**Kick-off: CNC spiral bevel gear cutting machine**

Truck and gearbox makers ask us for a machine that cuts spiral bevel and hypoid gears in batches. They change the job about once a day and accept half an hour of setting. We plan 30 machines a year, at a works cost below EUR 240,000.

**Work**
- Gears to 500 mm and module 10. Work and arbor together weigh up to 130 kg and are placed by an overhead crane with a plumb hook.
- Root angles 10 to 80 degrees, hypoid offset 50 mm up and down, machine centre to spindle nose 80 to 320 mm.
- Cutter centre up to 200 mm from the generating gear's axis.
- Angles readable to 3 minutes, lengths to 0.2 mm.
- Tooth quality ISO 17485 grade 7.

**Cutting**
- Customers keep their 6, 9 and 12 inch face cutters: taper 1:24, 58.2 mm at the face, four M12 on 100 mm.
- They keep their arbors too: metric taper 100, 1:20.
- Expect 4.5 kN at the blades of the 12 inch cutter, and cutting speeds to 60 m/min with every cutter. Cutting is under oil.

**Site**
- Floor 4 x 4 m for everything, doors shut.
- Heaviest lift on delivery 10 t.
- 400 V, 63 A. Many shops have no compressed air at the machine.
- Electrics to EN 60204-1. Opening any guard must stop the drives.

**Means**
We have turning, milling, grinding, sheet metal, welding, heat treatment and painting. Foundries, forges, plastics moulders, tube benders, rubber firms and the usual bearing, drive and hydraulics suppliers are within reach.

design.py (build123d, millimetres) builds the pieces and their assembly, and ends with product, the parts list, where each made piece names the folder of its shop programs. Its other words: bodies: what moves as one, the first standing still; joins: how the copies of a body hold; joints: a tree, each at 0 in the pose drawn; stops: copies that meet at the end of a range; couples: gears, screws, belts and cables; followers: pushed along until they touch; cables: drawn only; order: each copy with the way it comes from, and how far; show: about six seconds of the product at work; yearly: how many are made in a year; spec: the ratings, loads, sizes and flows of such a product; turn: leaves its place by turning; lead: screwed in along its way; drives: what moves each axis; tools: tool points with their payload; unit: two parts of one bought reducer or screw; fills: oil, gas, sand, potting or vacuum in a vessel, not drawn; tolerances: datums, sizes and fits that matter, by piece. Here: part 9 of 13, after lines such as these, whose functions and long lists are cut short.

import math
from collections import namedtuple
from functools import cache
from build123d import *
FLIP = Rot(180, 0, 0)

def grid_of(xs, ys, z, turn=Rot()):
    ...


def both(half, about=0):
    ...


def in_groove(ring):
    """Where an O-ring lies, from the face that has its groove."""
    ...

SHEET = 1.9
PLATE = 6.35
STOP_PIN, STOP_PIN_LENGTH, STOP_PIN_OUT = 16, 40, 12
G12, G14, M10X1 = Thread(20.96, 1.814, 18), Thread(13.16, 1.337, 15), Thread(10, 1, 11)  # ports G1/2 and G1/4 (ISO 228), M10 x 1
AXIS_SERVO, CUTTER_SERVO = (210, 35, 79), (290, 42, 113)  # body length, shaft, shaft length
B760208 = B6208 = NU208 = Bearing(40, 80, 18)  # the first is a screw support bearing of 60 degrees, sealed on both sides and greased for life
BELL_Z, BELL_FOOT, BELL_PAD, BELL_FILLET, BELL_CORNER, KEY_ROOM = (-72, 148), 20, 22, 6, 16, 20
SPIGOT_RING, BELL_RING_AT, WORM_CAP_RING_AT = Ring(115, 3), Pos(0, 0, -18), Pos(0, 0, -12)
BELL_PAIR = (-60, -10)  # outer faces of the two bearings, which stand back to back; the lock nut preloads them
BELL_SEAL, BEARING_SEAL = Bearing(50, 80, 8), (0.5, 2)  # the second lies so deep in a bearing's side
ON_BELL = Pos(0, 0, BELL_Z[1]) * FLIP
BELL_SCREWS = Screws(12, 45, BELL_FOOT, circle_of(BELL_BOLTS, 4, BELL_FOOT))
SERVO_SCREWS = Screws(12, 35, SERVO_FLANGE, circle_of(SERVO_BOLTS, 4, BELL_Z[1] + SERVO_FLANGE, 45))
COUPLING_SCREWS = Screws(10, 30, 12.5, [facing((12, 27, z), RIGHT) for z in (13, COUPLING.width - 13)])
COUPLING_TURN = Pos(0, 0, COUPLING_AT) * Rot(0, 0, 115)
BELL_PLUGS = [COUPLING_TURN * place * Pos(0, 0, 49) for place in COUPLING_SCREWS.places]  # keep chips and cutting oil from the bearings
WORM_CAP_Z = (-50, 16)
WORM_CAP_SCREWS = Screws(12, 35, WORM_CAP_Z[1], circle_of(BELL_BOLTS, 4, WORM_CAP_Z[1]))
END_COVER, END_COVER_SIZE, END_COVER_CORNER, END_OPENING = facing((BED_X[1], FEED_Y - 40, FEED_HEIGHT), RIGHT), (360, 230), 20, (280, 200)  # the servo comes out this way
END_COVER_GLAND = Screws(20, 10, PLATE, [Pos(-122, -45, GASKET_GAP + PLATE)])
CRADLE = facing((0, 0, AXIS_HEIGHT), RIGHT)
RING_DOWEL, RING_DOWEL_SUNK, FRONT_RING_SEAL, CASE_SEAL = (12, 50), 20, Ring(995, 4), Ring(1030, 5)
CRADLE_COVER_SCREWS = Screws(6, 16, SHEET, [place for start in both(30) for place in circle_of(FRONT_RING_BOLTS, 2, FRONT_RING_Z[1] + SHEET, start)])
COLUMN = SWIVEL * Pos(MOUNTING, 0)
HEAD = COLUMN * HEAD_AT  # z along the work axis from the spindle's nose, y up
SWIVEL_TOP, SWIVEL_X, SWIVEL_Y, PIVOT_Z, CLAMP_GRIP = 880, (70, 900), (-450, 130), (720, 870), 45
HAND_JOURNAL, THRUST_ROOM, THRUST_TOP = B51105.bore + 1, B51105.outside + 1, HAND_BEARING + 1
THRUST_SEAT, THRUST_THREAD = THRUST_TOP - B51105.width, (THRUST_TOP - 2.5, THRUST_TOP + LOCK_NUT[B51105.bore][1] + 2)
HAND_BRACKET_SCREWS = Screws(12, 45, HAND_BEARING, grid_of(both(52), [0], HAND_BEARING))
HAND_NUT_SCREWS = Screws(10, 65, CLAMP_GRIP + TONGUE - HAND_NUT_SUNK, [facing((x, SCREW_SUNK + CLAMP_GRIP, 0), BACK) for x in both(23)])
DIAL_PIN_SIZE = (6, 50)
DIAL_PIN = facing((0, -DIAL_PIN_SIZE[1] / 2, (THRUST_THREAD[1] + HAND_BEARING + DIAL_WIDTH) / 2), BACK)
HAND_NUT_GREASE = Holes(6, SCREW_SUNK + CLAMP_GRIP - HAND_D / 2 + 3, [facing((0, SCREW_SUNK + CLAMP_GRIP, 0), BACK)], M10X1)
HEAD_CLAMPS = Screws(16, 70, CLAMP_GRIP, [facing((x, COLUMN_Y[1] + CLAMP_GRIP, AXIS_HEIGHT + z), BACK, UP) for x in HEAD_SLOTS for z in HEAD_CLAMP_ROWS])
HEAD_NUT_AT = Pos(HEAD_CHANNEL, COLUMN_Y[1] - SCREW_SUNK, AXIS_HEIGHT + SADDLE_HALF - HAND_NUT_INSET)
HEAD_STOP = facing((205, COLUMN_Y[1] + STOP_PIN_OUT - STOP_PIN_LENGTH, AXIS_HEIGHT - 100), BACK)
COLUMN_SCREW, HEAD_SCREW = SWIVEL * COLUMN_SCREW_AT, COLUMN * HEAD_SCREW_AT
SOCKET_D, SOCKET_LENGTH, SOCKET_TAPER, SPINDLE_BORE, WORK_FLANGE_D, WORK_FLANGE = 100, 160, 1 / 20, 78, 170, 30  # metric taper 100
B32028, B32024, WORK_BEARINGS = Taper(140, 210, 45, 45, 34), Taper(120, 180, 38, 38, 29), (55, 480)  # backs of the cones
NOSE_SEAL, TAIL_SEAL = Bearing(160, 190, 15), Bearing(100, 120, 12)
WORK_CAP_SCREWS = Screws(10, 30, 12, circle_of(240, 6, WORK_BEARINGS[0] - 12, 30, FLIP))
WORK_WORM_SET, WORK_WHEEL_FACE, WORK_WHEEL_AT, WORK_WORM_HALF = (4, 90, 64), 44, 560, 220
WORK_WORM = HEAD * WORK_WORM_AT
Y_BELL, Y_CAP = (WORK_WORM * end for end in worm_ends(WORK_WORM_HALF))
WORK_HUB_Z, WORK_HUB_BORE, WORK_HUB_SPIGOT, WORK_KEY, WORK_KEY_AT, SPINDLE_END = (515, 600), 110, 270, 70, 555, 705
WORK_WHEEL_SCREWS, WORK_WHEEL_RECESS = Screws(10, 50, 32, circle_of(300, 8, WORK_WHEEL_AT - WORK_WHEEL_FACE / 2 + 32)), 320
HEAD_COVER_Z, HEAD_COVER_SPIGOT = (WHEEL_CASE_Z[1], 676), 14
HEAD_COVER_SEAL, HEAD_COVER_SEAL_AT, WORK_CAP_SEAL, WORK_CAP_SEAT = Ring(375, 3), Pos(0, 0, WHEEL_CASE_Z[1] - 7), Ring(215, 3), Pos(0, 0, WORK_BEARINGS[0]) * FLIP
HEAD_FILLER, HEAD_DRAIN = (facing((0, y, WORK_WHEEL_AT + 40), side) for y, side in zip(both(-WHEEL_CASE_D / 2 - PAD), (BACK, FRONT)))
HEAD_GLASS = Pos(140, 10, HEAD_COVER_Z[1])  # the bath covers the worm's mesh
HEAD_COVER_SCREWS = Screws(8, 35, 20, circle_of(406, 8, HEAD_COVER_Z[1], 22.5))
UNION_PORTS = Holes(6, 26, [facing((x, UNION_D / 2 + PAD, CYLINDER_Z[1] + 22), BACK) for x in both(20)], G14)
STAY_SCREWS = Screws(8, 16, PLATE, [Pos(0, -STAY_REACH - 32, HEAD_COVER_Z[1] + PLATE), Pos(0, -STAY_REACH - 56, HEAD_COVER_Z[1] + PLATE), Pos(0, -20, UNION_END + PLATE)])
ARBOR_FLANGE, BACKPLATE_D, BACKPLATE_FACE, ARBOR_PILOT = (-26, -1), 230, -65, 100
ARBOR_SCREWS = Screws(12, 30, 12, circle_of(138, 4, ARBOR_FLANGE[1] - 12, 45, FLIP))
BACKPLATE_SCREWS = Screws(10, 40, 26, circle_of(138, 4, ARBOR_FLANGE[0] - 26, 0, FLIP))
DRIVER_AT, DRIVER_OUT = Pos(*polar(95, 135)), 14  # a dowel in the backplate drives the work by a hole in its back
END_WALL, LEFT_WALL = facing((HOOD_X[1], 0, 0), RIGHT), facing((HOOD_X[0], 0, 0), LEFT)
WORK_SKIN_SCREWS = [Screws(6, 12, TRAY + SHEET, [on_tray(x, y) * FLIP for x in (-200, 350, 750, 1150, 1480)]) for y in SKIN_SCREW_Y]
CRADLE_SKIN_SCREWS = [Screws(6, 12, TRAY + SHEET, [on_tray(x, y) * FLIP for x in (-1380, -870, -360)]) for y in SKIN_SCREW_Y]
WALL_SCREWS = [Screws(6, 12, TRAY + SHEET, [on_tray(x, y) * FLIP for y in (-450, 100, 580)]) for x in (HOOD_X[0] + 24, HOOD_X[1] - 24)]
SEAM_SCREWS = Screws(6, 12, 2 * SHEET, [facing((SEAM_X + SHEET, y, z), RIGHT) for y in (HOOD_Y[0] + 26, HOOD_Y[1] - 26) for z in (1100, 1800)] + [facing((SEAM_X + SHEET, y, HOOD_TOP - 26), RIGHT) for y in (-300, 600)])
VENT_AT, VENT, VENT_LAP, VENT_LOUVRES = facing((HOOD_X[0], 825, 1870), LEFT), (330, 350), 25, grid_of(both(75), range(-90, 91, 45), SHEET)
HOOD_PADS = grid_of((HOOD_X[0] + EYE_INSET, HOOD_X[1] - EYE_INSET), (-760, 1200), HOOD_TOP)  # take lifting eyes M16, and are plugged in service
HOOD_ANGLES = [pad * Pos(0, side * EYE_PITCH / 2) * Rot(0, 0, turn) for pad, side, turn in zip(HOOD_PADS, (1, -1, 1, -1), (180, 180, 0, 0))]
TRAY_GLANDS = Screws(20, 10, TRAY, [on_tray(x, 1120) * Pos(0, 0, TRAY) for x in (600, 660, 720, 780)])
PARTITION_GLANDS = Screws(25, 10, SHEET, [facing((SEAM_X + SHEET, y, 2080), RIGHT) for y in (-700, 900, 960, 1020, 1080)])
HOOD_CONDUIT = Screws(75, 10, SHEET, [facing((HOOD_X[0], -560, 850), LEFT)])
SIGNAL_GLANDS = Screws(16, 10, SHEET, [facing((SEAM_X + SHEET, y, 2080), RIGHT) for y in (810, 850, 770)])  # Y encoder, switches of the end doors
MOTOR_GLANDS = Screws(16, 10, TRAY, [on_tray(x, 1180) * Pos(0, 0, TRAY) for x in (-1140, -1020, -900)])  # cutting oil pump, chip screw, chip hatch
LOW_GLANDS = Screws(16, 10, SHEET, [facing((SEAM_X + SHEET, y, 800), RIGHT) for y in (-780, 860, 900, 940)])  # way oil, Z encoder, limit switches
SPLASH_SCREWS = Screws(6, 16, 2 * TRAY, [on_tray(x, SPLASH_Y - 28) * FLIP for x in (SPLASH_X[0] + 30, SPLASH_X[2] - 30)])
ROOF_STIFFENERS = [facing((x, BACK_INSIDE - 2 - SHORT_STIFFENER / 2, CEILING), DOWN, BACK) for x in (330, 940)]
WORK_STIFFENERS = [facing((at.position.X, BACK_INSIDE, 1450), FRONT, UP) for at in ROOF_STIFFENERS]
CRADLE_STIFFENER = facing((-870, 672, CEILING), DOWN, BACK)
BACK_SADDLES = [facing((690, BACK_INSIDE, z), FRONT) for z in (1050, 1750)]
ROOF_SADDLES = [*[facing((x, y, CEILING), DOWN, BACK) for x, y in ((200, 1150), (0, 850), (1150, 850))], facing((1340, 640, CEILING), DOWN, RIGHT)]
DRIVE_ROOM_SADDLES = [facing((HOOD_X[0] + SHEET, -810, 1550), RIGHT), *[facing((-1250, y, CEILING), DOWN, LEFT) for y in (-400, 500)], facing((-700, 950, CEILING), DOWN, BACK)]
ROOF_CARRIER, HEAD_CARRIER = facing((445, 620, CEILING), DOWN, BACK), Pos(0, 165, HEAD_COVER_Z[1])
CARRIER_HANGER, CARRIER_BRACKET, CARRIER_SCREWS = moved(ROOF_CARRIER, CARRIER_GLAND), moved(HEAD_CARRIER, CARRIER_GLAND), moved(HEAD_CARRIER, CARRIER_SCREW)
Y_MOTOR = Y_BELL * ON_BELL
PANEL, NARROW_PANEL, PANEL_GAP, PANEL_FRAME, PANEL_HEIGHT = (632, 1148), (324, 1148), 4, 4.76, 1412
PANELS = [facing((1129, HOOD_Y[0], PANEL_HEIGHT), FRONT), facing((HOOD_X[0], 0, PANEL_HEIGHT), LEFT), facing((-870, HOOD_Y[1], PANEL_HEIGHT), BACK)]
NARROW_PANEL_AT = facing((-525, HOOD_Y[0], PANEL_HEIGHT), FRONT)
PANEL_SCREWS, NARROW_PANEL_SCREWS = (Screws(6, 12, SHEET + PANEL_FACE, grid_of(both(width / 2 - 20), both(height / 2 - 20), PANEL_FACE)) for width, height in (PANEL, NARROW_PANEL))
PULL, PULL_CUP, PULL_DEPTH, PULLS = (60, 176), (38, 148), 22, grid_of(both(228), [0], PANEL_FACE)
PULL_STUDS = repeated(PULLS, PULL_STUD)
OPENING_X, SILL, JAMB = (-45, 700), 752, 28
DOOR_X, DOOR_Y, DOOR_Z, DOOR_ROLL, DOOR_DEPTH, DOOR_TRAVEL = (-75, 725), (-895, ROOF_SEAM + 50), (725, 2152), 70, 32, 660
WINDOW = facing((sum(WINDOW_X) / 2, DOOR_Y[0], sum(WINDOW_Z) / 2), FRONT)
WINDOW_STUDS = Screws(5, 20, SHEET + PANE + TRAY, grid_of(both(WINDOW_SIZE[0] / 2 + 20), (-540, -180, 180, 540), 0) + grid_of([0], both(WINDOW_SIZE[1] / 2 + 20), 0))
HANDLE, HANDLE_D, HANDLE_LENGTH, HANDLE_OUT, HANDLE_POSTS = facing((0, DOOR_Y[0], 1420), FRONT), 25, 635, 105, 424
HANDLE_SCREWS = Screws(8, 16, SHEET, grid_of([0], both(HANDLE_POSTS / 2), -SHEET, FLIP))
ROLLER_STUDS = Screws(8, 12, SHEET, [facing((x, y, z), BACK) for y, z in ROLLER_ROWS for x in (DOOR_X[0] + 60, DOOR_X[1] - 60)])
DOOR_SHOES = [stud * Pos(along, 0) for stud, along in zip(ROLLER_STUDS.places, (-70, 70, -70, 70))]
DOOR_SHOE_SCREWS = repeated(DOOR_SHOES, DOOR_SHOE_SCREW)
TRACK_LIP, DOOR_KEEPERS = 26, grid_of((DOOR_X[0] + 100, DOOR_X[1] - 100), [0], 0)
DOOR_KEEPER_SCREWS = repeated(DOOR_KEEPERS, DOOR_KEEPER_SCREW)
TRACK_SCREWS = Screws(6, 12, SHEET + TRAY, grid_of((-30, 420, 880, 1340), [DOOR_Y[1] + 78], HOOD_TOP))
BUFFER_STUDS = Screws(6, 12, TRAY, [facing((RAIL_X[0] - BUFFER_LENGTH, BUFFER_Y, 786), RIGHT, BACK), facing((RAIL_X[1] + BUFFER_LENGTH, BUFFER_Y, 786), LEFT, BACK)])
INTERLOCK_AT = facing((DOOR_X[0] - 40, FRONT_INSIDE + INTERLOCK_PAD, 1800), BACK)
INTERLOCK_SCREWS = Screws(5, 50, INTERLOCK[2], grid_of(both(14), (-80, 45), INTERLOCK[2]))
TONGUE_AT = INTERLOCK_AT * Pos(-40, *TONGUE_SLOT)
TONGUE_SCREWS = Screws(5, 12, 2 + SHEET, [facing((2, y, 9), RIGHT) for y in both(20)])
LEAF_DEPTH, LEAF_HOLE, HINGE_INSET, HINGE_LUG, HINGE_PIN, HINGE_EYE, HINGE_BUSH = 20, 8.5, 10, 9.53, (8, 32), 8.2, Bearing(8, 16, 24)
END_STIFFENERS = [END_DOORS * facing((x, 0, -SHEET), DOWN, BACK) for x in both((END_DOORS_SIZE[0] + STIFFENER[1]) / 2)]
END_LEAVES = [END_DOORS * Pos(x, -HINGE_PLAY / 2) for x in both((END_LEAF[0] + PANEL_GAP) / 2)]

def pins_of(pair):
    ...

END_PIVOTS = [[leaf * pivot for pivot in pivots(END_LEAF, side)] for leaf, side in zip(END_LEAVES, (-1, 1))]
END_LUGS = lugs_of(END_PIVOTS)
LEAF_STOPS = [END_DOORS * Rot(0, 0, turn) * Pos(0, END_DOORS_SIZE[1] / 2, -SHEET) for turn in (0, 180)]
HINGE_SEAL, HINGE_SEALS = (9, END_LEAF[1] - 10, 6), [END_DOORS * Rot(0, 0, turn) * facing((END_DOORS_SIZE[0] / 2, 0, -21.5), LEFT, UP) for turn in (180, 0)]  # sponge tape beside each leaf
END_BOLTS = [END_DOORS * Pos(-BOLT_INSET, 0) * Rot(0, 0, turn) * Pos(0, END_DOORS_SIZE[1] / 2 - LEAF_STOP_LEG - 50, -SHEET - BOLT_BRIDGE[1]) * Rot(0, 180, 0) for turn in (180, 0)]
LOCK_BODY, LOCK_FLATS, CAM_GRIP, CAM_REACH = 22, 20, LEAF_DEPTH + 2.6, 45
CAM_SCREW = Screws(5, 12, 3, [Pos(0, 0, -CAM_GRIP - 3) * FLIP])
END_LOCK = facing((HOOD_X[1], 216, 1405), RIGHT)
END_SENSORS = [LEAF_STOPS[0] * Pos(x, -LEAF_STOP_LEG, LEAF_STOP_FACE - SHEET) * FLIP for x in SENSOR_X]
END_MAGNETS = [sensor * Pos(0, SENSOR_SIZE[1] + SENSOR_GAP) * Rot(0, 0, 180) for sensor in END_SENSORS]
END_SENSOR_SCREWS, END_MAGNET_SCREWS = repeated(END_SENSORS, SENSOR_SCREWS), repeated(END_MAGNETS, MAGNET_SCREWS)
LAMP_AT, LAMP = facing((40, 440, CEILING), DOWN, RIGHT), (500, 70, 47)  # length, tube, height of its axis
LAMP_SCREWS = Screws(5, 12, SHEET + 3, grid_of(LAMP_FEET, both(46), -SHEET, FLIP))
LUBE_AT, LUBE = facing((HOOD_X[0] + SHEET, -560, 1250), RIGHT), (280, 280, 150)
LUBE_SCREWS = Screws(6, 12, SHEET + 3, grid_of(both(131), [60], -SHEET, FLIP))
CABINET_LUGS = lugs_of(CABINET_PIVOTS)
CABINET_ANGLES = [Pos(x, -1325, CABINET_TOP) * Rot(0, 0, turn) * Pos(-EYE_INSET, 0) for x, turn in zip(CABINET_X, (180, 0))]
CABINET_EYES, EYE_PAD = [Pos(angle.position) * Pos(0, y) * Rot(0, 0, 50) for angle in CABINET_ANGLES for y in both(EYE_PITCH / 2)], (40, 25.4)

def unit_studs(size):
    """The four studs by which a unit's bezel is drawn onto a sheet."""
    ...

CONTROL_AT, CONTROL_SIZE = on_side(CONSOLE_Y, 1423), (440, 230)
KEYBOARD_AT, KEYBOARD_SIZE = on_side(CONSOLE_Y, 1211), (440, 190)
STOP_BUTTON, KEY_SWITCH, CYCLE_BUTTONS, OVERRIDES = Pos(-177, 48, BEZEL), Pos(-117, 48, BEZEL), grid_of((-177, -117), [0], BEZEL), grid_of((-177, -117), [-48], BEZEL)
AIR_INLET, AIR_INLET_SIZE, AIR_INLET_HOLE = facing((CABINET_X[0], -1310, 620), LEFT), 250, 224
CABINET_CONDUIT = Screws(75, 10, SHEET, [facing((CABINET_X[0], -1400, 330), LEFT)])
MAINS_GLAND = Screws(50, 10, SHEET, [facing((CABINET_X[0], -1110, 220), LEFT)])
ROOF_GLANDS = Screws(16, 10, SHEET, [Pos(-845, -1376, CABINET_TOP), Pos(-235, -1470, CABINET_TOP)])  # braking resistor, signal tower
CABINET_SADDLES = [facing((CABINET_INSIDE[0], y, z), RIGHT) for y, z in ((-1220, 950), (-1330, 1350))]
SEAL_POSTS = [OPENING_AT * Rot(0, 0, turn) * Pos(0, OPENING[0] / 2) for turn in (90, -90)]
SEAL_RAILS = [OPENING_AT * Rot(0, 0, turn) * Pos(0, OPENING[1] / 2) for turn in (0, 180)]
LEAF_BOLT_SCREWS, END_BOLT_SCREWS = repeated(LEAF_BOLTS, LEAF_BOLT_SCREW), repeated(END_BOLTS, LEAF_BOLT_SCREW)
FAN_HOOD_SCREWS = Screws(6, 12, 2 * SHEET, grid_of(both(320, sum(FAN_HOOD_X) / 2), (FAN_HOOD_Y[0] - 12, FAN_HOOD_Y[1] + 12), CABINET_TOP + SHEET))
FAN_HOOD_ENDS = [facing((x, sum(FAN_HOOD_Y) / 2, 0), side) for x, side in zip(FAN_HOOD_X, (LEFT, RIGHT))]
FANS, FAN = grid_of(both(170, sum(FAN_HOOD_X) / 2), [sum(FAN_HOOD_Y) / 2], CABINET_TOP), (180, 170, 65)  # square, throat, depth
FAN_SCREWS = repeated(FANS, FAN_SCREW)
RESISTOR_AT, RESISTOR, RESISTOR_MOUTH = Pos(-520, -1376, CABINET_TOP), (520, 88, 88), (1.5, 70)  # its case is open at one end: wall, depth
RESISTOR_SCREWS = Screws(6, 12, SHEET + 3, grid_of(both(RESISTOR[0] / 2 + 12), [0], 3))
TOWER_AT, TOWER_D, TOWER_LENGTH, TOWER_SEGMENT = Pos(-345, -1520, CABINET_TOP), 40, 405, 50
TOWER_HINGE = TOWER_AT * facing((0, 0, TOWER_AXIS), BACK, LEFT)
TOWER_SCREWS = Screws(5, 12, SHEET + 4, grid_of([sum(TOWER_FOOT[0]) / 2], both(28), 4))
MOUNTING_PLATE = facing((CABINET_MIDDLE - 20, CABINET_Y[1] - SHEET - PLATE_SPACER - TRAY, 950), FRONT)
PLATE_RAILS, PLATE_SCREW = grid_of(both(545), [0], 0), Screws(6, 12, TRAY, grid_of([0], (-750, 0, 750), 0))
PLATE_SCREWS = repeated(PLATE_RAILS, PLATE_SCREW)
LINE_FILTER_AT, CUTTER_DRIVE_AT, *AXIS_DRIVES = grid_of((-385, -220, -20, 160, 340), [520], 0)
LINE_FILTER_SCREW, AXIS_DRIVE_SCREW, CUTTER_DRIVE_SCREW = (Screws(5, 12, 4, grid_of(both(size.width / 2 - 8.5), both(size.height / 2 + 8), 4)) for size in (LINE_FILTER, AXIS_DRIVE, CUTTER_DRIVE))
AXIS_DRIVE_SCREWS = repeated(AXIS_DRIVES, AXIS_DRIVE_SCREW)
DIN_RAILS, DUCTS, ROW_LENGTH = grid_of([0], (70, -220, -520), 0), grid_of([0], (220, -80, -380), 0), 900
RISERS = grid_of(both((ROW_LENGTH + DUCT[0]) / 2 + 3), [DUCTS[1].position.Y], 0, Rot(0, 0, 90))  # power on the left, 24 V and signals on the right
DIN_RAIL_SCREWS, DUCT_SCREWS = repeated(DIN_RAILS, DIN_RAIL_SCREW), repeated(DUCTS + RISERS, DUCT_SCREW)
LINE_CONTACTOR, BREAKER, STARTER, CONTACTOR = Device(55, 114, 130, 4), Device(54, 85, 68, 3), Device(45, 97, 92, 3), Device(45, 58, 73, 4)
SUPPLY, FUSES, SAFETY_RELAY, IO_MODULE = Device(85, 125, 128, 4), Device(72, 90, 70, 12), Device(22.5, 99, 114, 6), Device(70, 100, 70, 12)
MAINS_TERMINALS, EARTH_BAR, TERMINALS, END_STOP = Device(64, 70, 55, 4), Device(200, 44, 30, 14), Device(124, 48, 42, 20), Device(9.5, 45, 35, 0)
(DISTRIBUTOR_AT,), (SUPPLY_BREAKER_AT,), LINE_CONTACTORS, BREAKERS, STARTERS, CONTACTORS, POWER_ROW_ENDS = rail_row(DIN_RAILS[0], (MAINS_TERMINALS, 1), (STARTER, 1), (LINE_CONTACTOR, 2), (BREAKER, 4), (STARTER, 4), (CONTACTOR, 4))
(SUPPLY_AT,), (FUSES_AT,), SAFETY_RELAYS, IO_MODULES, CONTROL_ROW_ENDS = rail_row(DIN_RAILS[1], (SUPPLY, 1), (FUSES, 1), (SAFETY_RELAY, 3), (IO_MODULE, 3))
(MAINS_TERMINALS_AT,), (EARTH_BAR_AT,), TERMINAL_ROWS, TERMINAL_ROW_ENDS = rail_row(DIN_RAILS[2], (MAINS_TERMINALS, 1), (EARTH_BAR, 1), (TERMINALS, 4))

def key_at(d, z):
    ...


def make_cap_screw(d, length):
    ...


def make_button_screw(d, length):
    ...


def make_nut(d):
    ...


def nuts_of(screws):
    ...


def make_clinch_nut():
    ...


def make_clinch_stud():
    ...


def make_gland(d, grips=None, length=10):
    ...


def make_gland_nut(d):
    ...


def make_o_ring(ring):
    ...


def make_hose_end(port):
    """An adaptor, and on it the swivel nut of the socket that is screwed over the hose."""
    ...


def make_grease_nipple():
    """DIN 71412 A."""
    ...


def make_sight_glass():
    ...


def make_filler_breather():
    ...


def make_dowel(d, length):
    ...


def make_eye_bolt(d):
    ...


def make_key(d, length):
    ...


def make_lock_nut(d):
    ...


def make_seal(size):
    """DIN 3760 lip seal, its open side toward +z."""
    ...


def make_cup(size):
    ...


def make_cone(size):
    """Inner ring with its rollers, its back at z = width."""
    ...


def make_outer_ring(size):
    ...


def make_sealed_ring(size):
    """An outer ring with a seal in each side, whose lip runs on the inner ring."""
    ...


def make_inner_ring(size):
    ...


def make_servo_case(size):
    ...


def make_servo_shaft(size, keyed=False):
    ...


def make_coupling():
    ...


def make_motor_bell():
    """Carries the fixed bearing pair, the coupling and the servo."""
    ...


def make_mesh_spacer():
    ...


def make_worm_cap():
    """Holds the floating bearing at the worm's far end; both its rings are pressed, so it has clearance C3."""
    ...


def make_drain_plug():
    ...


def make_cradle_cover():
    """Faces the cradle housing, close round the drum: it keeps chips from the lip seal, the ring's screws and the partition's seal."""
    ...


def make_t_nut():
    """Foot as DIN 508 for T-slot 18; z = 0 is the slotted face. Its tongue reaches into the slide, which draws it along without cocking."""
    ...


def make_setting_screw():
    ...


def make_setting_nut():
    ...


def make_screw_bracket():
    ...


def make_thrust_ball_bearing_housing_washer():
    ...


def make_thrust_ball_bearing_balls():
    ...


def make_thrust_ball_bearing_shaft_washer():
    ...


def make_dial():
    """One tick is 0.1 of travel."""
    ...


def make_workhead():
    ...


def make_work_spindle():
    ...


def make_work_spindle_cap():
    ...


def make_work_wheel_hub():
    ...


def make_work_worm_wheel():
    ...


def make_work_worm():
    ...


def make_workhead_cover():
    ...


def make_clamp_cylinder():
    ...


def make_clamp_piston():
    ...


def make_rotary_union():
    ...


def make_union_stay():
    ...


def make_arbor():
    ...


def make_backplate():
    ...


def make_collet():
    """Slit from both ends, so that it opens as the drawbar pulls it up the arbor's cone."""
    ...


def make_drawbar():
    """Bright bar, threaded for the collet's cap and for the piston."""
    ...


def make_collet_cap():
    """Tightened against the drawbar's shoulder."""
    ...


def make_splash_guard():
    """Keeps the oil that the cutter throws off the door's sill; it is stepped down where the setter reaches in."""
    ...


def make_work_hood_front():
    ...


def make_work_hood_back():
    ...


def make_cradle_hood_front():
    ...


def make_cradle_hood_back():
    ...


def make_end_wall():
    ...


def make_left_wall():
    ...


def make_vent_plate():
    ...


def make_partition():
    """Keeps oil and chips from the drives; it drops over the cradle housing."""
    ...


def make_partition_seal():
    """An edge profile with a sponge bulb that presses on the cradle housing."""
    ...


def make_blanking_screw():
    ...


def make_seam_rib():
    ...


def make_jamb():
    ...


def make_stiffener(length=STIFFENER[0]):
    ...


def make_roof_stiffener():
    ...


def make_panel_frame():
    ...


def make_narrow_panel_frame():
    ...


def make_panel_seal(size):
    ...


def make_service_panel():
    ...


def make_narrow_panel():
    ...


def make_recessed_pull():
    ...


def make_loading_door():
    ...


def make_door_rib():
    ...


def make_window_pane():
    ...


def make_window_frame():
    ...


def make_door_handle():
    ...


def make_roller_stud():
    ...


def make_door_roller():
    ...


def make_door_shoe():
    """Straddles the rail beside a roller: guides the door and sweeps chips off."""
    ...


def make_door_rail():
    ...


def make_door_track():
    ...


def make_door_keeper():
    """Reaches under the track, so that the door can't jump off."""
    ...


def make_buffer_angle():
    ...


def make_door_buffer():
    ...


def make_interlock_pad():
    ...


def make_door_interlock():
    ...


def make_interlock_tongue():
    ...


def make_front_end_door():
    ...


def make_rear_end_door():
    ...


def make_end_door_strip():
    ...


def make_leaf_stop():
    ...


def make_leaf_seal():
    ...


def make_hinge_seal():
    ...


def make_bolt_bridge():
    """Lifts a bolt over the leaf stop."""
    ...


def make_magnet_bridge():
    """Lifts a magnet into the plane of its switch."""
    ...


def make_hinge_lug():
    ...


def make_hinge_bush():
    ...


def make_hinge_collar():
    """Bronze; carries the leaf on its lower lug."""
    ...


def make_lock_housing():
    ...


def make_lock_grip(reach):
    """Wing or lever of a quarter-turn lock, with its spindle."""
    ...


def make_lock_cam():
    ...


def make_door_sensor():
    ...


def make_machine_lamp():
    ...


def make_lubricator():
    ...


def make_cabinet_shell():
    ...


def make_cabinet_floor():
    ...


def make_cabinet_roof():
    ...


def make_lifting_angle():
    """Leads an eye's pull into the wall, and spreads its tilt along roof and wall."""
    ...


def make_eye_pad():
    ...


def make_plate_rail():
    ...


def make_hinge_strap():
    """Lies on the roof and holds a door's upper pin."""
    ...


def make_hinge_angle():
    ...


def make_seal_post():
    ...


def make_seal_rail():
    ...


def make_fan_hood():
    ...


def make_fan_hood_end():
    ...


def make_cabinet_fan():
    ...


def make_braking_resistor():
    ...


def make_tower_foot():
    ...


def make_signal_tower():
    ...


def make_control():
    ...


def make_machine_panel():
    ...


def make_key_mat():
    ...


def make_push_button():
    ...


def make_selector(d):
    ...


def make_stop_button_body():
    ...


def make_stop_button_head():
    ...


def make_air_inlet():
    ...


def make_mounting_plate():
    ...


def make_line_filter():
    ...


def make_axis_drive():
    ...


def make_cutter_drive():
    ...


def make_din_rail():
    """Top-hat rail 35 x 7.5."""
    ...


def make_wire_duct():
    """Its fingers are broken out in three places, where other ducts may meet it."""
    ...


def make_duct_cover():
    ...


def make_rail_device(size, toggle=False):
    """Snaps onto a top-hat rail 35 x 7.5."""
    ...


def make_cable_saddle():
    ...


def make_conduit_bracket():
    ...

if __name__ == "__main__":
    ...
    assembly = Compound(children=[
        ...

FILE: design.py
        COLUMN * HEAD_STOP * make_dowel(STOP_PIN, STOP_PIN_LENGTH),  # Stop pin-4
        *[COLUMN * at * Pos(0, 0, -CLAMP_GRIP) * make_t_nut() for at in HEAD_CLAMPS.places],  # T-nut
        # ---- workhead
        HEAD * make_workhead(),  # Workhead-1
        COLUMN * HEAD_NUT_AT * HAND_NUT_GREASE.places[0] * make_grease_nipple(),  # Grease nipple-5
        HEAD * HEAD_DRAIN * make_drain_plug(),  # Drain plug-6
        HEAD * HEAD_FILLER * make_filler_breather(),  # Filler breather-2
        HEAD * WORK_CAP_SEAT * in_groove(WORK_CAP_SEAL) * make_o_ring(WORK_CAP_SEAL),  # Work cap O-ring-1
        COLUMN * HEAD_NUT_AT * make_setting_nut(),  # Setting nut-2
        *[COLUMN * HEAD_NUT_AT * at * make_cap_screw(10, 65) for at in HAND_NUT_SCREWS.places],  # Setting nut screw
        HEAD * Pos(0, 0, WORK_BEARINGS[0] + B32028.width) * FLIP * make_cup(B32028),  # Bearing 32028 cup-1
        HEAD * Pos(0, 0, WORK_BEARINGS[1] - B32024.width) * make_cup(B32024),  # Bearing 32024 cup-1
        HEAD * Pos(0, 0, WORK_BEARINGS[0] + B32028.width) * FLIP * make_cone(B32028),  # Bearing 32028 cone-1
        HEAD * make_work_spindle_cap(),  # Work spindle cap-1
        *[HEAD * at * make_cap_screw(10, 30) for at in WORK_CAP_SCREWS.places],  # Cap screw M10x30
        HEAD * Pos(0, 0, WORK_FLANGE + 2) * make_seal(NOSE_SEAL),  # Work nose seal-1
        HEAD * make_work_spindle(),  # Work spindle-1
        HEAD * Pos(0, 0, WORK_BEARINGS[1] - B32024.width) * make_cone(B32024),  # Bearing 32024 cone-1
        HEAD * Pos(0, 0, WORK_BEARINGS[1]) * make_lock_nut(120),  # Lock nut M120-1
        HEAD * key_at(WORK_HUB_BORE, WORK_KEY_AT) * make_key(110, 70),  # Key 28 x 70-1
        HEAD * make_work_wheel_hub(),  # Work wheel hub-1
        HEAD * Pos(0, 0, WORK_WHEEL_AT) * make_work_worm_wheel(),  # Work worm wheel-1
        *[HEAD * at * make_cap_screw(10, 50) for at in WORK_WHEEL_SCREWS.places],  # Cap screw M10x50
        HEAD * Pos(0, 0, WORK_HUB_Z[1]) * make_lock_nut(105),  # Lock nut M105-1
        HEAD * make_workhead_cover(),  # Workhead cover-1
        HEAD * HEAD_COVER_SEAL_AT * make_o_ring(HEAD_COVER_SEAL),  # Cover O-ring-1
        HEAD * HEAD_GLASS * make_sight_glass(),  # Sight glass-3
        *[HEAD * at * make_cap_screw(8, 35) for at in HEAD_COVER_SCREWS.places],  # Workhead cover screw
        HEAD * Pos(0, 0, HEAD_COVER_Z[1]) * FLIP * make_seal(TAIL_SEAL),  # Work tail seal-1
        WORK_WORM * make_work_worm(),  # Work worm-1
        Y_BELL * make_mesh_spacer(),  # Mesh spacer-2
        Y_BELL * make_motor_bell(),  # Motor bell-3
        Y_BELL * BELL_RING_AT * make_o_ring(SPIGOT_RING),  # Spigot O-ring-4
        Y_BELL * Pos(0, 0, BELL_PAIR[0] + B760208.width) * FLIP * make_sealed_ring(B760208),  # Bearing 760208 outer ring-5
        Y_BELL * Pos(0, 0, BELL_PAIR[0] + B760208.width) * FLIP * make_inner_ring(B760208),  # Bearing 760208 inner ring-5
        Y_BELL * Pos(0, 0, BELL_Z[0] + 1 + BELL_SEAL.width) * FLIP * make_seal(BELL_SEAL),  # Drive end seal-3
        *[Y_BELL * at * make_cap_screw(12, 45) for at in BELL_SCREWS.places],  # Cap screw M12x45
        Y_BELL * Pos(0, 0, BELL_PAIR[1] - B760208.width) * make_sealed_ring(B760208),  # Bearing 760208 outer ring-6
        Y_BELL * Pos(0, 0, BELL_PAIR[1] - B760208.width) * make_inner_ring(B760208),  # Bearing 760208 inner ring-6
        Y_BELL * Pos(0, 0, BELL_PAIR[1]) * make_lock_nut(40),  # Lock nut M40-4
        Y_BELL * COUPLING_TURN * make_coupling(),  # Coupling-3
        *[Y_BELL * COUPLING_TURN * at * make_cap_screw(10, 30) for at in COUPLING_SCREWS.places],  # Cap screw M10x30
        Y_CAP * make_worm_cap(),  # Worm cap-2
        Y_CAP * WORM_CAP_RING_AT * make_o_ring(SPIGOT_RING),  # Spigot O-ring-5
        Y_CAP * Pos(0, 0, WORM_CAP_Z[0]) * make_outer_ring(NU208),  # Bearing NU208 outer ring-2
        Y_CAP * Pos(0, 0, WORM_CAP_Z[0]) * make_inner_ring(NU208),  # Bearing NU208 inner ring-2
        *[Y_CAP * at * make_cap_screw(12, 35) for at in WORM_CAP_SCREWS.places],  # Cap screw M12x35
        Y_MOTOR * make_servo_case(AXIS_SERVO),  # Axis servo case-3
        Y_BELL * ON_BELL * make_servo_shaft(AXIS_SERVO),  # Axis servo shaft-3
        *[Y_BELL * at * make_cap_screw(12, 35) for at in SERVO_SCREWS.places],  # Cap screw M12x35
        *[Y_BELL * at * make_blanking_screw() for at in BELL_PLUGS],  # Blanking screw
        HEAD * make_clamp_cylinder(),  # Clamp cylinder-1
        HEAD * make_clamp_piston(),  # Clamp piston-1
        HEAD * make_rotary_union(),  # Rotary union-1
        HEAD * make_union_stay(),  # Union stay-1
        *[HEAD * at * make_cap_screw(8, 16) for at in STAY_SCREWS.places],  # Stay screw
        *[COLUMN * at * make_cap_screw(16, 70) for at in HEAD_CLAMPS.places],  # Clamp screw
        HEAD_SCREW * make_setting_screw(),  # Setting screw-2
        HEAD_SCREW * make_screw_bracket(),  # Screw bracket-2
        *[HEAD_SCREW * at * make_cap_screw(12, 45) for at in HAND_BRACKET_SCREWS.places],  # Cap screw M12x45
        HEAD_SCREW * Pos(0, 0, THRUST_SEAT) * make_thrust_ball_bearing_housing_washer(),  # Bearing 51105 housing washer-2
        HEAD_SCREW * Pos(0, 0, THRUST_SEAT) * make_thrust_ball_bearing_balls(),  # Bearing 51105 balls-2
        HEAD_SCREW * Pos(0, 0, THRUST_SEAT) * make_thrust_ball_bearing_shaft_washer(),  # Bearing 51105 shaft washer-2
        HEAD_SCREW * Pos(0, 0, THRUST_TOP) * make_lock_nut(25),  # Lock nut M25-2
        HEAD_SCREW * make_dial(),  # Dial-2
        HEAD_SCREW * DIAL_PIN * make_dowel(*DIAL_PIN_SIZE),  # Dial pin-2
        # ---- work holding
        HEAD * make_arbor(),  # Arbor-1
        *[HEAD * at * make_cap_screw(12, 30) for at in ARBOR_SCREWS.places],  # Arbor screw
        HEAD * make_backplate(),  # Backplate-1
        *[HEAD * at * make_cap_screw(10, 40) for at in BACKPLATE_SCREWS.places],  # Cap screw M10x40
        HEAD * DRIVER_AT * Pos(0, 0, BACKPLATE_FACE - DRIVER_OUT) * make_dowel(*RING_DOWEL),  # Flange dowel-7
        HEAD * make_collet(),  # Collet-1
        HEAD * make_drawbar(),  # Drawbar-1
        HEAD * make_collet_cap(),  # Collet cap-1
        Pos() * make_splash_guard(),  # Splash guard-1
        *[at * make_button_screw(6, 16) for at in SPLASH_SCREWS.places],  # Guard screw
        *[at * make_nut(6) for at in nuts_of(SPLASH_SCREWS)],  # Nut M6
        CRADLE * make_cradle_cover(),  # Cradle cover-1
        *[CRADLE * at * make_button_screw(6, 16) for at in CRADLE_COVER_SCREWS.places],  # Guard screw
        # ---- hoods; the skins are stitch welded to walls and ribs, frames and stiffeners spot welded
        Pos() * make_work_hood_front(),  # Work hood front-1
        *[at * make_clinch_nut() for at in nuts_of(WORK_SKIN_SCREWS[0])],  # Clinch nut
        PANELS[0] * make_panel_frame(),  # Panel frame-1
        *[at * make_jamb() for at in grid_of((OPENING_X[0] - SHEET, OPENING_X[1]), [0], 0)],  # Jamb
        Pos() * make_door_rail(),  # Door rail-1
        *[at * make_buffer_angle() for at in BUFFER_STUDS.places],  # Buffer angle
        INTERLOCK_AT * make_interlock_pad(),  # Interlock pad-1
        Pos() * make_work_hood_back(),  # Work hood back-1
        *[at * make_clinch_nut() for at in nuts_of(WORK_SKIN_SCREWS[1])],  # Clinch nut
        *[at * make_roof_stiffener() for at in ROOF_STIFFENERS],  # Roof stiffener
        *[at * make_stiffener() for at in WORK_STIFFENERS],  # Stiffener
        END_WALL * make_end_wall(),  # End wall-1
        *[at * make_clinch_nut() for at in nuts_of(WALL_SCREWS[1])],  # Clinch nut
        *[at * make_stiffener() for at in END_STIFFENERS],  # Stiffener
        *[at * make_leaf_stop() for at in LEAF_STOPS],  # Leaf stop
        *[at * make_hinge_lug() for at in END_LUGS[:2]],  # Hinge lug
        *[at * make_hinge_lug() for at in END_LUGS[2:]],  # Hinge lug
        Pos() * make_partition(),  # Partition-1
        Pos() * make_partition_seal(),  # Partition seal-1
        Pos() * make_cradle_hood_front(),  # Cradle hood front-1
        *[at * make_clinch_nut() for at in nuts_of(CRADLE_SKIN_SCREWS[0])],  # Clinch nut
        NARROW_PANEL_AT * make_narrow_panel_frame(),  # Narrow panel frame-1
        Pos() * make_cradle_hood_back(),  # Cradle hood back-1
        *[at * make_clinch_nut() for at in nuts_of(CRADLE_SKIN_SCREWS[1])],  # Clinch nut
        PANELS[2] * make_panel_frame(),  # Panel frame-2
        CRADLE_STIFFENER * make_stiffener(),  # Stiffener-5
        LEFT_WALL * make_left_wall(),  # Left wall-1
        *[at * make_clinch_nut() for at in nuts_of(WALL_SCREWS[0])],  # Clinch nut
        PANELS[1] * make_panel_frame(),  # Panel frame-3
        Pos() * make_seam_rib(),  # Seam rib-1
        VENT_AT * make_vent_plate(),  # Vent plate-1
        *[at * make_blanking_screw() for at in HOOD_PADS],  # Blanking screw
        *[at * make_button_screw(6, 12) for at in SEAM_SCREWS.places],  # Sheet screw M6
        *[at * make_nut(6) for at in nuts_of(SEAM_SCREWS)],  # Nut M6
        *[at * make_gland(25) for at in PARTITION_GLANDS.places],  # Gland M25
        *[at * make_gland_nut(25) for at in nuts_of(PARTITION_GLANDS)],  # Gland nut M25
        *[at * make_gland(16) for at in LOW_GLANDS.places],  # Gland M16
        *[at * make_gland_nut(16) for at in nuts_of(LOW_GLANDS)],  # Gland nut M16
        *[at * make_gland(75) for at in HOOD_CONDUIT.places],  # Gland M75
        *[at * make_gland_nut(75) for at in nuts_of(HOOD_CONDUIT)],  # Gland nut M75
        LUBE_AT * make_lubricator(),  # Lubricator-1
        *[LUBE_AT * at * make_button_screw(6, 12) for at in LUBE_SCREWS.places],  # Sheet screw M6
        *[LUBE_AT * at * make_nut(6) for at in nuts_of(LUBE_SCREWS)],  # Nut M6
        # ---- loading door
        Pos() * make_loading_door(),  # Loading door-1
        Pos() * make_door_rib(),  # Door rib-1
        Pos(DOOR_X[1] - DOOR_X[0] - SHEET, 0) * make_door_rib(),  # Door rib-2
        *[WINDOW * at * FLIP * make_clinch_stud() for at in WINDOW_STUDS.places],  # Clinch stud
        WINDOW * make_window_pane(),  # Window pane-1
        WINDOW * make_window_frame(),  # Window frame-1
        *[WINDOW * at * make_nut(5) for at in nuts_of(WINDOW_STUDS)],  # Nut M5
        HANDLE * make_door_handle(),  # Door handle-1
        *[HANDLE * at * make_cap_screw(8, 16) for at in HANDLE_SCREWS.places],  # Stay screw
        TONGUE_AT * make_interlock_tongue(),  # Interlock tongue-1
        *[TONGUE_AT * at * make_button_screw(5, 12) for at in TONGUE_SCREWS.places],  # Sheet screw M5
        *[TONGUE_AT * at * make_nut(5) for at in nuts_of(TONGUE_SCREWS)],  # Nut M5
        *[at * make_door_shoe() for at in DOOR_SHOES],  # Door shoe
        *[at * make_button_screw(5, 12) for at in DOOR_SHOE_SCREWS.places],  # Sheet screw M5
        ROLLER_STUDS.places[0] * make_roller_stud(),  # Roller stud-1
        ROLLER_STUDS.places[0] * make_door_roller(),  # Door roller-1
        ROLLER_STUDS.places[1] * make_roller_stud(),  # Roller stud-2
        ROLLER_STUDS.places[1] * make_door_roller(),  # Door roller-2
        ROLLER_STUDS.places[2] * make_roller_stud(),  # Roller stud-3
        ROLLER_STUDS.places[2] * make_door_roller(),  # Door roller-3
        ROLLER_STUDS.places[3] * make_roller_stud(),  # Roller stud-4
        ROLLER_STUDS.places[3] * make_door_roller(),  # Door roller-4
        *[at * make_nut(8) for at in nuts_of(ROLLER_STUDS)],  # Nut M8
        Pos() * make_door_track(),  # Door track-1
        *[at * make_button_screw(6, 12) for at in TRACK_SCREWS.places],  # Sheet screw M6
        *[at * make_nut(6) for at in nuts_of(TRACK_SCREWS)],  # Nut M6
        *[at * make_door_keeper() for at in DOOR_KEEPERS],  # Door keeper
        *[at * make_button_screw(5, 12) for at in DOOR_KEEPER_SCREWS.places],  # Sheet screw M5
        *[at * make_nut(5) for at in nuts_of(DOOR_KEEPER_SCREWS)],  # Nut M5
        *[at * make_door_buffer() for at in BUFFER_STUDS.places],  # Door buffer
        *[at * make_nut(6) for at in nuts_of(BUFFER_STUDS)],  # Nut M6
        INTERLOCK_AT * make_door_interlock(),  # Door interlock-1
        *[INTERLOCK_AT * at * make_cap_screw(5, 50) for at in INTERLOCK_SCREWS.places],  # Cap screw M5x50
        LAMP_AT * make_machine_lamp(),  # Machine lamp-1
        *[LAMP_AT * at * make_button_screw(5, 12) for at in LAMP_SCREWS.places],  # Sheet screw M5
        *[LAMP_AT * at * make_nut(5) for at in nuts_of(LAMP_SCREWS)],  # Nut M5
        *[at * make_door_sensor() for at in END_SENSORS],  # Door sensor
        *[at * make_button_screw(5, 20) for at in END_SENSOR_SCREWS.places],  # Button screw M5x20
        *[at * make_nut(5) for at in nuts_of(END_SENSOR_SCREWS)],  # Nut M5
        # ---- end doors
        END_LEAVES[0] * make_front_end_door(),  # Front end door-1
        *[at * make_hinge_bush() for at in END_PIVOTS[0]],  # Hinge bush
        END_LEAVES[0] * make_end_door_strip(),  # End door strip-1
        *[at * make_bolt_bridge() for at in END_BOLTS],  # Bolt bridge
        *[at * make_button_screw(5, 12) for at in END_BOLT_SCREWS.places],  # Sheet screw M5
        END_LEAVES[1] * make_rear_end_door(),  # Rear end door-1
        *[at * make_leaf_seal() for at in LEAF_STOPS],  # Leaf seal
        *[at * make_hinge_seal() for at in HINGE_SEALS],  # Hinge seal
        *[at * make_hinge_bush() for at in END_PIVOTS[1]],  # Hinge bush
        *[at * make_magnet_bridge() for at in END_MAGNETS],  # Magnet bridge
        *[at * make_door_sensor() for at in END_MAGNETS],  # Door magnet
        *[at * make_button_screw(5, 20) for at in END_MAGNET_SCREWS.places],  # Button screw M5x20
        END_LOCK * make_lock_housing(),  # End lock housing-1
        END_LOCK * Pos(0, 0, -SHEET) * FLIP * make_gland_nut(LOCK_BODY),  # Lock nut M22-1
        END_LOCK * make_lock_grip(both(24)),  # End lock grip-1
        END_LOCK * make_lock_cam(),  # Lock cam-1
        *[END_LOCK * at * make_button_screw(5, 12) for at in CAM_SCREW.places],  # Sheet screw M5
        *[at * make_hinge_collar() for at in END_PIVOTS[0]],  # Hinge collar
        *[at * make_dowel(*HINGE_PIN) for at in pins_of(END_PIVOTS[0])],  # Hinge pin
        *[at * make_hinge_collar() for at in END_PIVOTS[1]],  # Hinge collar
        *[at * make_dowel(*HINGE_PIN) for at in pins_of(END_PIVOTS[1])],  # Hinge pin
        *[at * make_gland(20) for at in TRAY_GLANDS.places],  # Gland M20
        *[at * make_gland_nut(20) for at in nuts_of(TRAY_GLANDS)],  # Gland nut M20
        END_COVER * END_COVER_GLAND.places[0] * make_gland(20),  # Gland M20-5
        *[at * make_button_screw(6, 12) for at in WORK_SKIN_SCREWS[0].places],  # Sheet screw M6
        *[at * make_button_screw(6, 12) for at in WORK_SKIN_SCREWS[1].places],  # Sheet screw M6
        *[at * make_button_screw(6, 12) for at in CRADLE_SKIN_SCREWS[0].places],  # Sheet screw M6
        *[at * make_button_screw(6, 12) for at in CRADLE_SKIN_SCREWS[1].places],  # Sheet screw M6
        *[at * make_button_screw(6, 12) for at in WALL_SCREWS[0].places],  # Sheet screw M6
        *[at * make_button_screw(6, 12) for at in WALL_SCREWS[1].places],  # Sheet screw M6
        # ---- service panels
        *[at * make_panel_seal(PANEL) for at in PANELS],  # Panel seal
        NARROW_PANEL_AT * make_panel_seal(NARROW_PANEL),  # Narrow panel seal-1
        PANELS[0] * make_service_panel(),  # Service panel-1
        *[PANELS[0] * at * make_recessed_pull() for at in PULLS],  # Recessed pull
        *[PANELS[0] * at * make_nut(4) for at in nuts_of(PULL_STUDS)],  # Nut M4
        *[PANELS[0] * at * make_button_screw(6, 12) for at in PANEL_SCREWS.places],  # Sheet screw M6
        PANELS[1] * make_service_panel(),  # Service panel-2
        *[PANELS[1] * at * make_recessed_pull() for at in PULLS],  # Recessed pull
        *[PANELS[1] * at * make_nut(4) for at in nuts_of(PULL_STUDS)],  # Nut M4
        *[PANELS[1] * at * make_button_screw(6, 12) for at in PANEL_SCREWS.places],  # Sheet screw M6
        PANELS[2] * make_service_panel(),  # Service panel-3
        *[PANELS[2] * at * make_recessed_pull() for at in PULLS],  # Recessed pull
        *[PANELS[2] * at * make_nut(4) for at in nuts_of(PULL_STUDS)],  # Nut M4
        *[PANELS[2] * at * make_button_screw(6, 12) for at in PANEL_SCREWS.places],  # Sheet screw M6
        NARROW_PANEL_AT * make_narrow_panel(),  # Narrow panel-1
        *[NARROW_PANEL_AT * at * make_button_screw(6, 12) for at in NARROW_PANEL_SCREWS.places],  # Sheet screw M6
        # ---- ways of cables and hoses
        *[at * make_cable_saddle() for at in BACK_SADDLES + ROOF_SADDLES],  # Cable saddle
        *[at * make_cable_saddle() for at in DRIVE_ROOM_SADDLES],  # Cable saddle
        ROOF_CARRIER * make_conduit_bracket(),  # Conduit bracket-1
        *[at * make_gland(50) for at in CARRIER_HANGER.places],  # Gland M50
        *[at * make_gland_nut(50) for at in nuts_of(CARRIER_HANGER)],  # Gland nut M50
        HEAD * HEAD_CARRIER * make_conduit_bracket(),  # Conduit bracket-2
        *[HEAD * at * make_cap_screw(8, 16) for at in CARRIER_SCREWS.places],  # Stay screw
        *[HEAD * at * make_gland(50) for at in CARRIER_BRACKET.places],  # Gland M50
        *[HEAD * at * make_gland_nut(50) for at in nuts_of(CARRIER_BRACKET)],  # Gland nut M50
        *[HEAD * at * make_hose_end(G14) for at in UNION_PORTS.places],  # Hose end 6
        *[at * make_gland(16) for at in SIGNAL_GLANDS.places],  # Gland M16
        *[at * make_gland_nut(16) for at in nuts_of(SIGNAL_GLANDS)],  # Gland nut M16
        *[at * make_gland(16) for at in MOTOR_GLANDS.places],  # Gland M16
        *[at * make_gland_nut(16) for at in nuts_of(MOTOR_GLANDS)],  # Gland nut M16
        # ---- control cabinet
        Pos() * make_cabinet_shell(),  # Cabinet shell-1
        Pos() * make_cabinet_floor(),  # Cabinet floor-1
        *[MOUNTING_PLATE * at * make_plate_rail() for at in PLATE_RAILS],  # Plate rail
        Pos() * make_cabinet_roof(),  # Cabinet roof-1
        *[at * make_lifting_angle() for at in CABINET_ANGLES + HOOD_ANGLES],  # Lifting angle
        *[at * Pos(0, 0, -PLATE) * make_eye_pad() for at in CABINET_EYES + HOOD_PADS],  # Eye pad
        *[at * make_hinge_angle() for at in CABINET_LUGS[::2]],  # Hinge angle
        *[at * make_hinge_strap() for at in CABINET_LUGS[1::2]],  # Hinge strap
        *[at * make_seal_post() for at in SEAL_POSTS],  # Seal post
        *[at * make_seal_rail() for at in SEAL_RAILS],  # Seal rail
        *[at * make_cable_saddle() for at in CABINET_SADDLES],  # Cable saddle
        *[at * make_eye_bolt(16) for at in CABINET_EYES],  # Eye bolt M16
        *[at * make_cabinet_fan() for at in FANS],  # Cabinet fan
        *[at * make_button_screw(5, 12) for at in FAN_SCREWS.places],  # Sheet screw M5

        *[at * make_nut(5) for at in nuts_of(FAN_SCREWS)],  # Nut M5
        Pos() * make_fan_hood(),  # Fan hood-1
        *[at * make_fan_hood_end() for at in FAN_HOOD_ENDS],  # Fan hood end
        *[at * make_button_screw(6, 12) for at in FAN_HOOD_SCREWS.places],  # Sheet screw M6
        *[at * make_nut(6) for at in nuts_of(FAN_HOOD_SCREWS)],  # Nut M6
        RESISTOR_AT * make_braking_resistor(),  # Braking resistor-1
        *[RESISTOR_AT * at * make_button_screw(6, 12) for at in RESISTOR_SCREWS.places],  # Sheet screw M6
        *[RESISTOR_AT * at * make_nut(6) for at in nuts_of(RESISTOR_SCREWS)],  # Nut M6
        TOWER_AT * make_tower_foot(),  # Tower foot-1
        TOWER_HINGE * make_signal_tower(),  # Signal tower-1
        *[TOWER_AT * at * make_button_screw(5, 12) for at in TOWER_SCREWS.places],  # Sheet screw M5
        *[TOWER_AT * at * make_nut(5) for at in nuts_of(TOWER_SCREWS)],  # Nut M5
        MOUNTING_PLATE * make_mounting_plate(),  # Mounting plate-1
        MOUNTING_PLATE * CUTTER_DRIVE_AT * make_cutter_drive(),  # Cutter drive-1
        *[MOUNTING_PLATE * CUTTER_DRIVE_AT * at * make_button_screw(5, 12) for at in CUTTER_DRIVE_SCREW.places],  # Sheet screw M5
        *[MOUNTING_PLATE * at * make_axis_drive() for at in AXIS_DRIVES],  # Axis drive
        *[MOUNTING_PLATE * at * make_button_screw(5, 12) for at in AXIS_DRIVE_SCREWS.places],  # Sheet screw M5
        *[MOUNTING_PLATE * at * make_din_rail() for at in DIN_RAILS],  # DIN rail
        *[MOUNTING_PLATE * at * make_button_screw(5, 12) for at in DIN_RAIL_SCREWS.places],  # Sheet screw M5
        *[MOUNTING_PLATE * at * make_wire_duct() for at in DUCTS + RISERS],  # Wire duct
        *[MOUNTING_PLATE * at * make_button_screw(5, 12) for at in DUCT_SCREWS.places],  # Sheet screw M5
        *[MOUNTING_PLATE * at * make_duct_cover() for at in DUCTS + RISERS],  # Duct cover
        MOUNTING_PLATE * LINE_FILTER_AT * make_line_filter(),  # Line filter-1
        *[MOUNTING_PLATE * LINE_FILTER_AT * at * make_button_screw(5, 12) for at in LINE_FILTER_SCREW.places],  # Sheet screw M5
        MOUNTING_PLATE * DISTRIBUTOR_AT * make_rail_device(MAINS_TERMINALS),  # Mains terminals-1
        MOUNTING_PLATE * SUPPLY_BREAKER_AT * make_rail_device(STARTER, True),  # Motor starter-1
        *[MOUNTING_PLATE * at * make_rail_device(LINE_CONTACTOR) for at in LINE_CONTACTORS],  # Line contactor
        *[MOUNTING_PLATE * at * make_rail_device(BREAKER, True) for at in BREAKERS],  # Breaker
        *[MOUNTING_PLATE * at * make_rail_device(STARTER, True) for at in STARTERS],  # Motor starter
        *[MOUNTING_PLATE * at * make_rail_device(CONTACTOR) for at in CONTACTORS],  # Contactor
        MOUNTING_PLATE * SUPPLY_AT * make_rail_device(SUPPLY),  # Power supply-1
        MOUNTING_PLATE * FUSES_AT * make_rail_device(FUSES),  # Fuse module-1
        *[MOUNTING_PLATE * at * make_rail_device(SAFETY_RELAY) for at in SAFETY_RELAYS],  # Safety relay
        *[MOUNTING_PLATE * at * make_rail_device(IO_MODULE) for at in IO_MODULES],  # IO module
        MOUNTING_PLATE * MAINS_TERMINALS_AT * make_rail_device(MAINS_TERMINALS),  # Mains terminals-2
        MOUNTING_PLATE * EARTH_BAR_AT * make_rail_device(EARTH_BAR),  # Earth bar-1
        *[MOUNTING_PLATE * at * make_rail_device(TERMINALS) for at in TERMINAL_ROWS],  # Terminal row
        *[MOUNTING_PLATE * at * make_rail_device(END_STOP) for at in POWER_ROW_ENDS + CONTROL_ROW_ENDS + TERMINAL_ROW_ENDS],  # Rail end stop
        *[MOUNTING_PLATE * at * make_button_screw(6, 12) for at in PLATE_SCREWS.places],  # Sheet screw M6
        AIR_INLET * make_air_inlet(),  # Air inlet-1
        *[at * make_gland(75) for at in CABINET_CONDUIT.places],  # Gland M75
        *[at * make_gland_nut(75) for at in nuts_of(CABINET_CONDUIT)],  # Gland nut M75
        *[at * make_gland(50) for at in MAINS_GLAND.places],  # Gland M50
        *[at * make_gland_nut(50) for at in nuts_of(MAINS_GLAND)],  # Gland nut M50
        *[at * make_gland(16) for at in ROOF_GLANDS.places],  # Gland M16
        *[at * make_gland_nut(16) for at in nuts_of(ROOF_GLANDS)],  # Gland nut M16
        CONTROL_AT * make_control(),  # Control-1
        *[CONTROL_AT * at * make_nut(4) for at in nuts_of(unit_studs(CONTROL_SIZE))],  # Nut M4
        KEYBOARD_AT * make_machine_panel(),  # Machine panel-1
        KEYBOARD_AT * make_key_mat(),  # Key mat-1
        *[KEYBOARD_AT * at * make_nut(4) for at in nuts_of(unit_studs(KEYBOARD_SIZE))],  # Nut M4
        KEYBOARD_AT * STOP_BUTTON * make_stop_button_body(),  # Stop button body-1
        KEYBOARD_AT * STOP_BUTTON * make_stop_button_head(),  # Stop button head-1
        KEYBOARD_AT * KEY_SWITCH * make_selector(29.5),  # Key switch-1
        *[KEYBOARD_AT * at * make_selector(38) for at in OVERRIDES],  # Override switch
        KEYBOARD_AT * CYCLE_BUTTONS[0] * make_push_button(),  # Start button-1
        KEYBOARD_AT * CYCLE_BUTTONS[1] * make_push_button(),  # Hold button-1
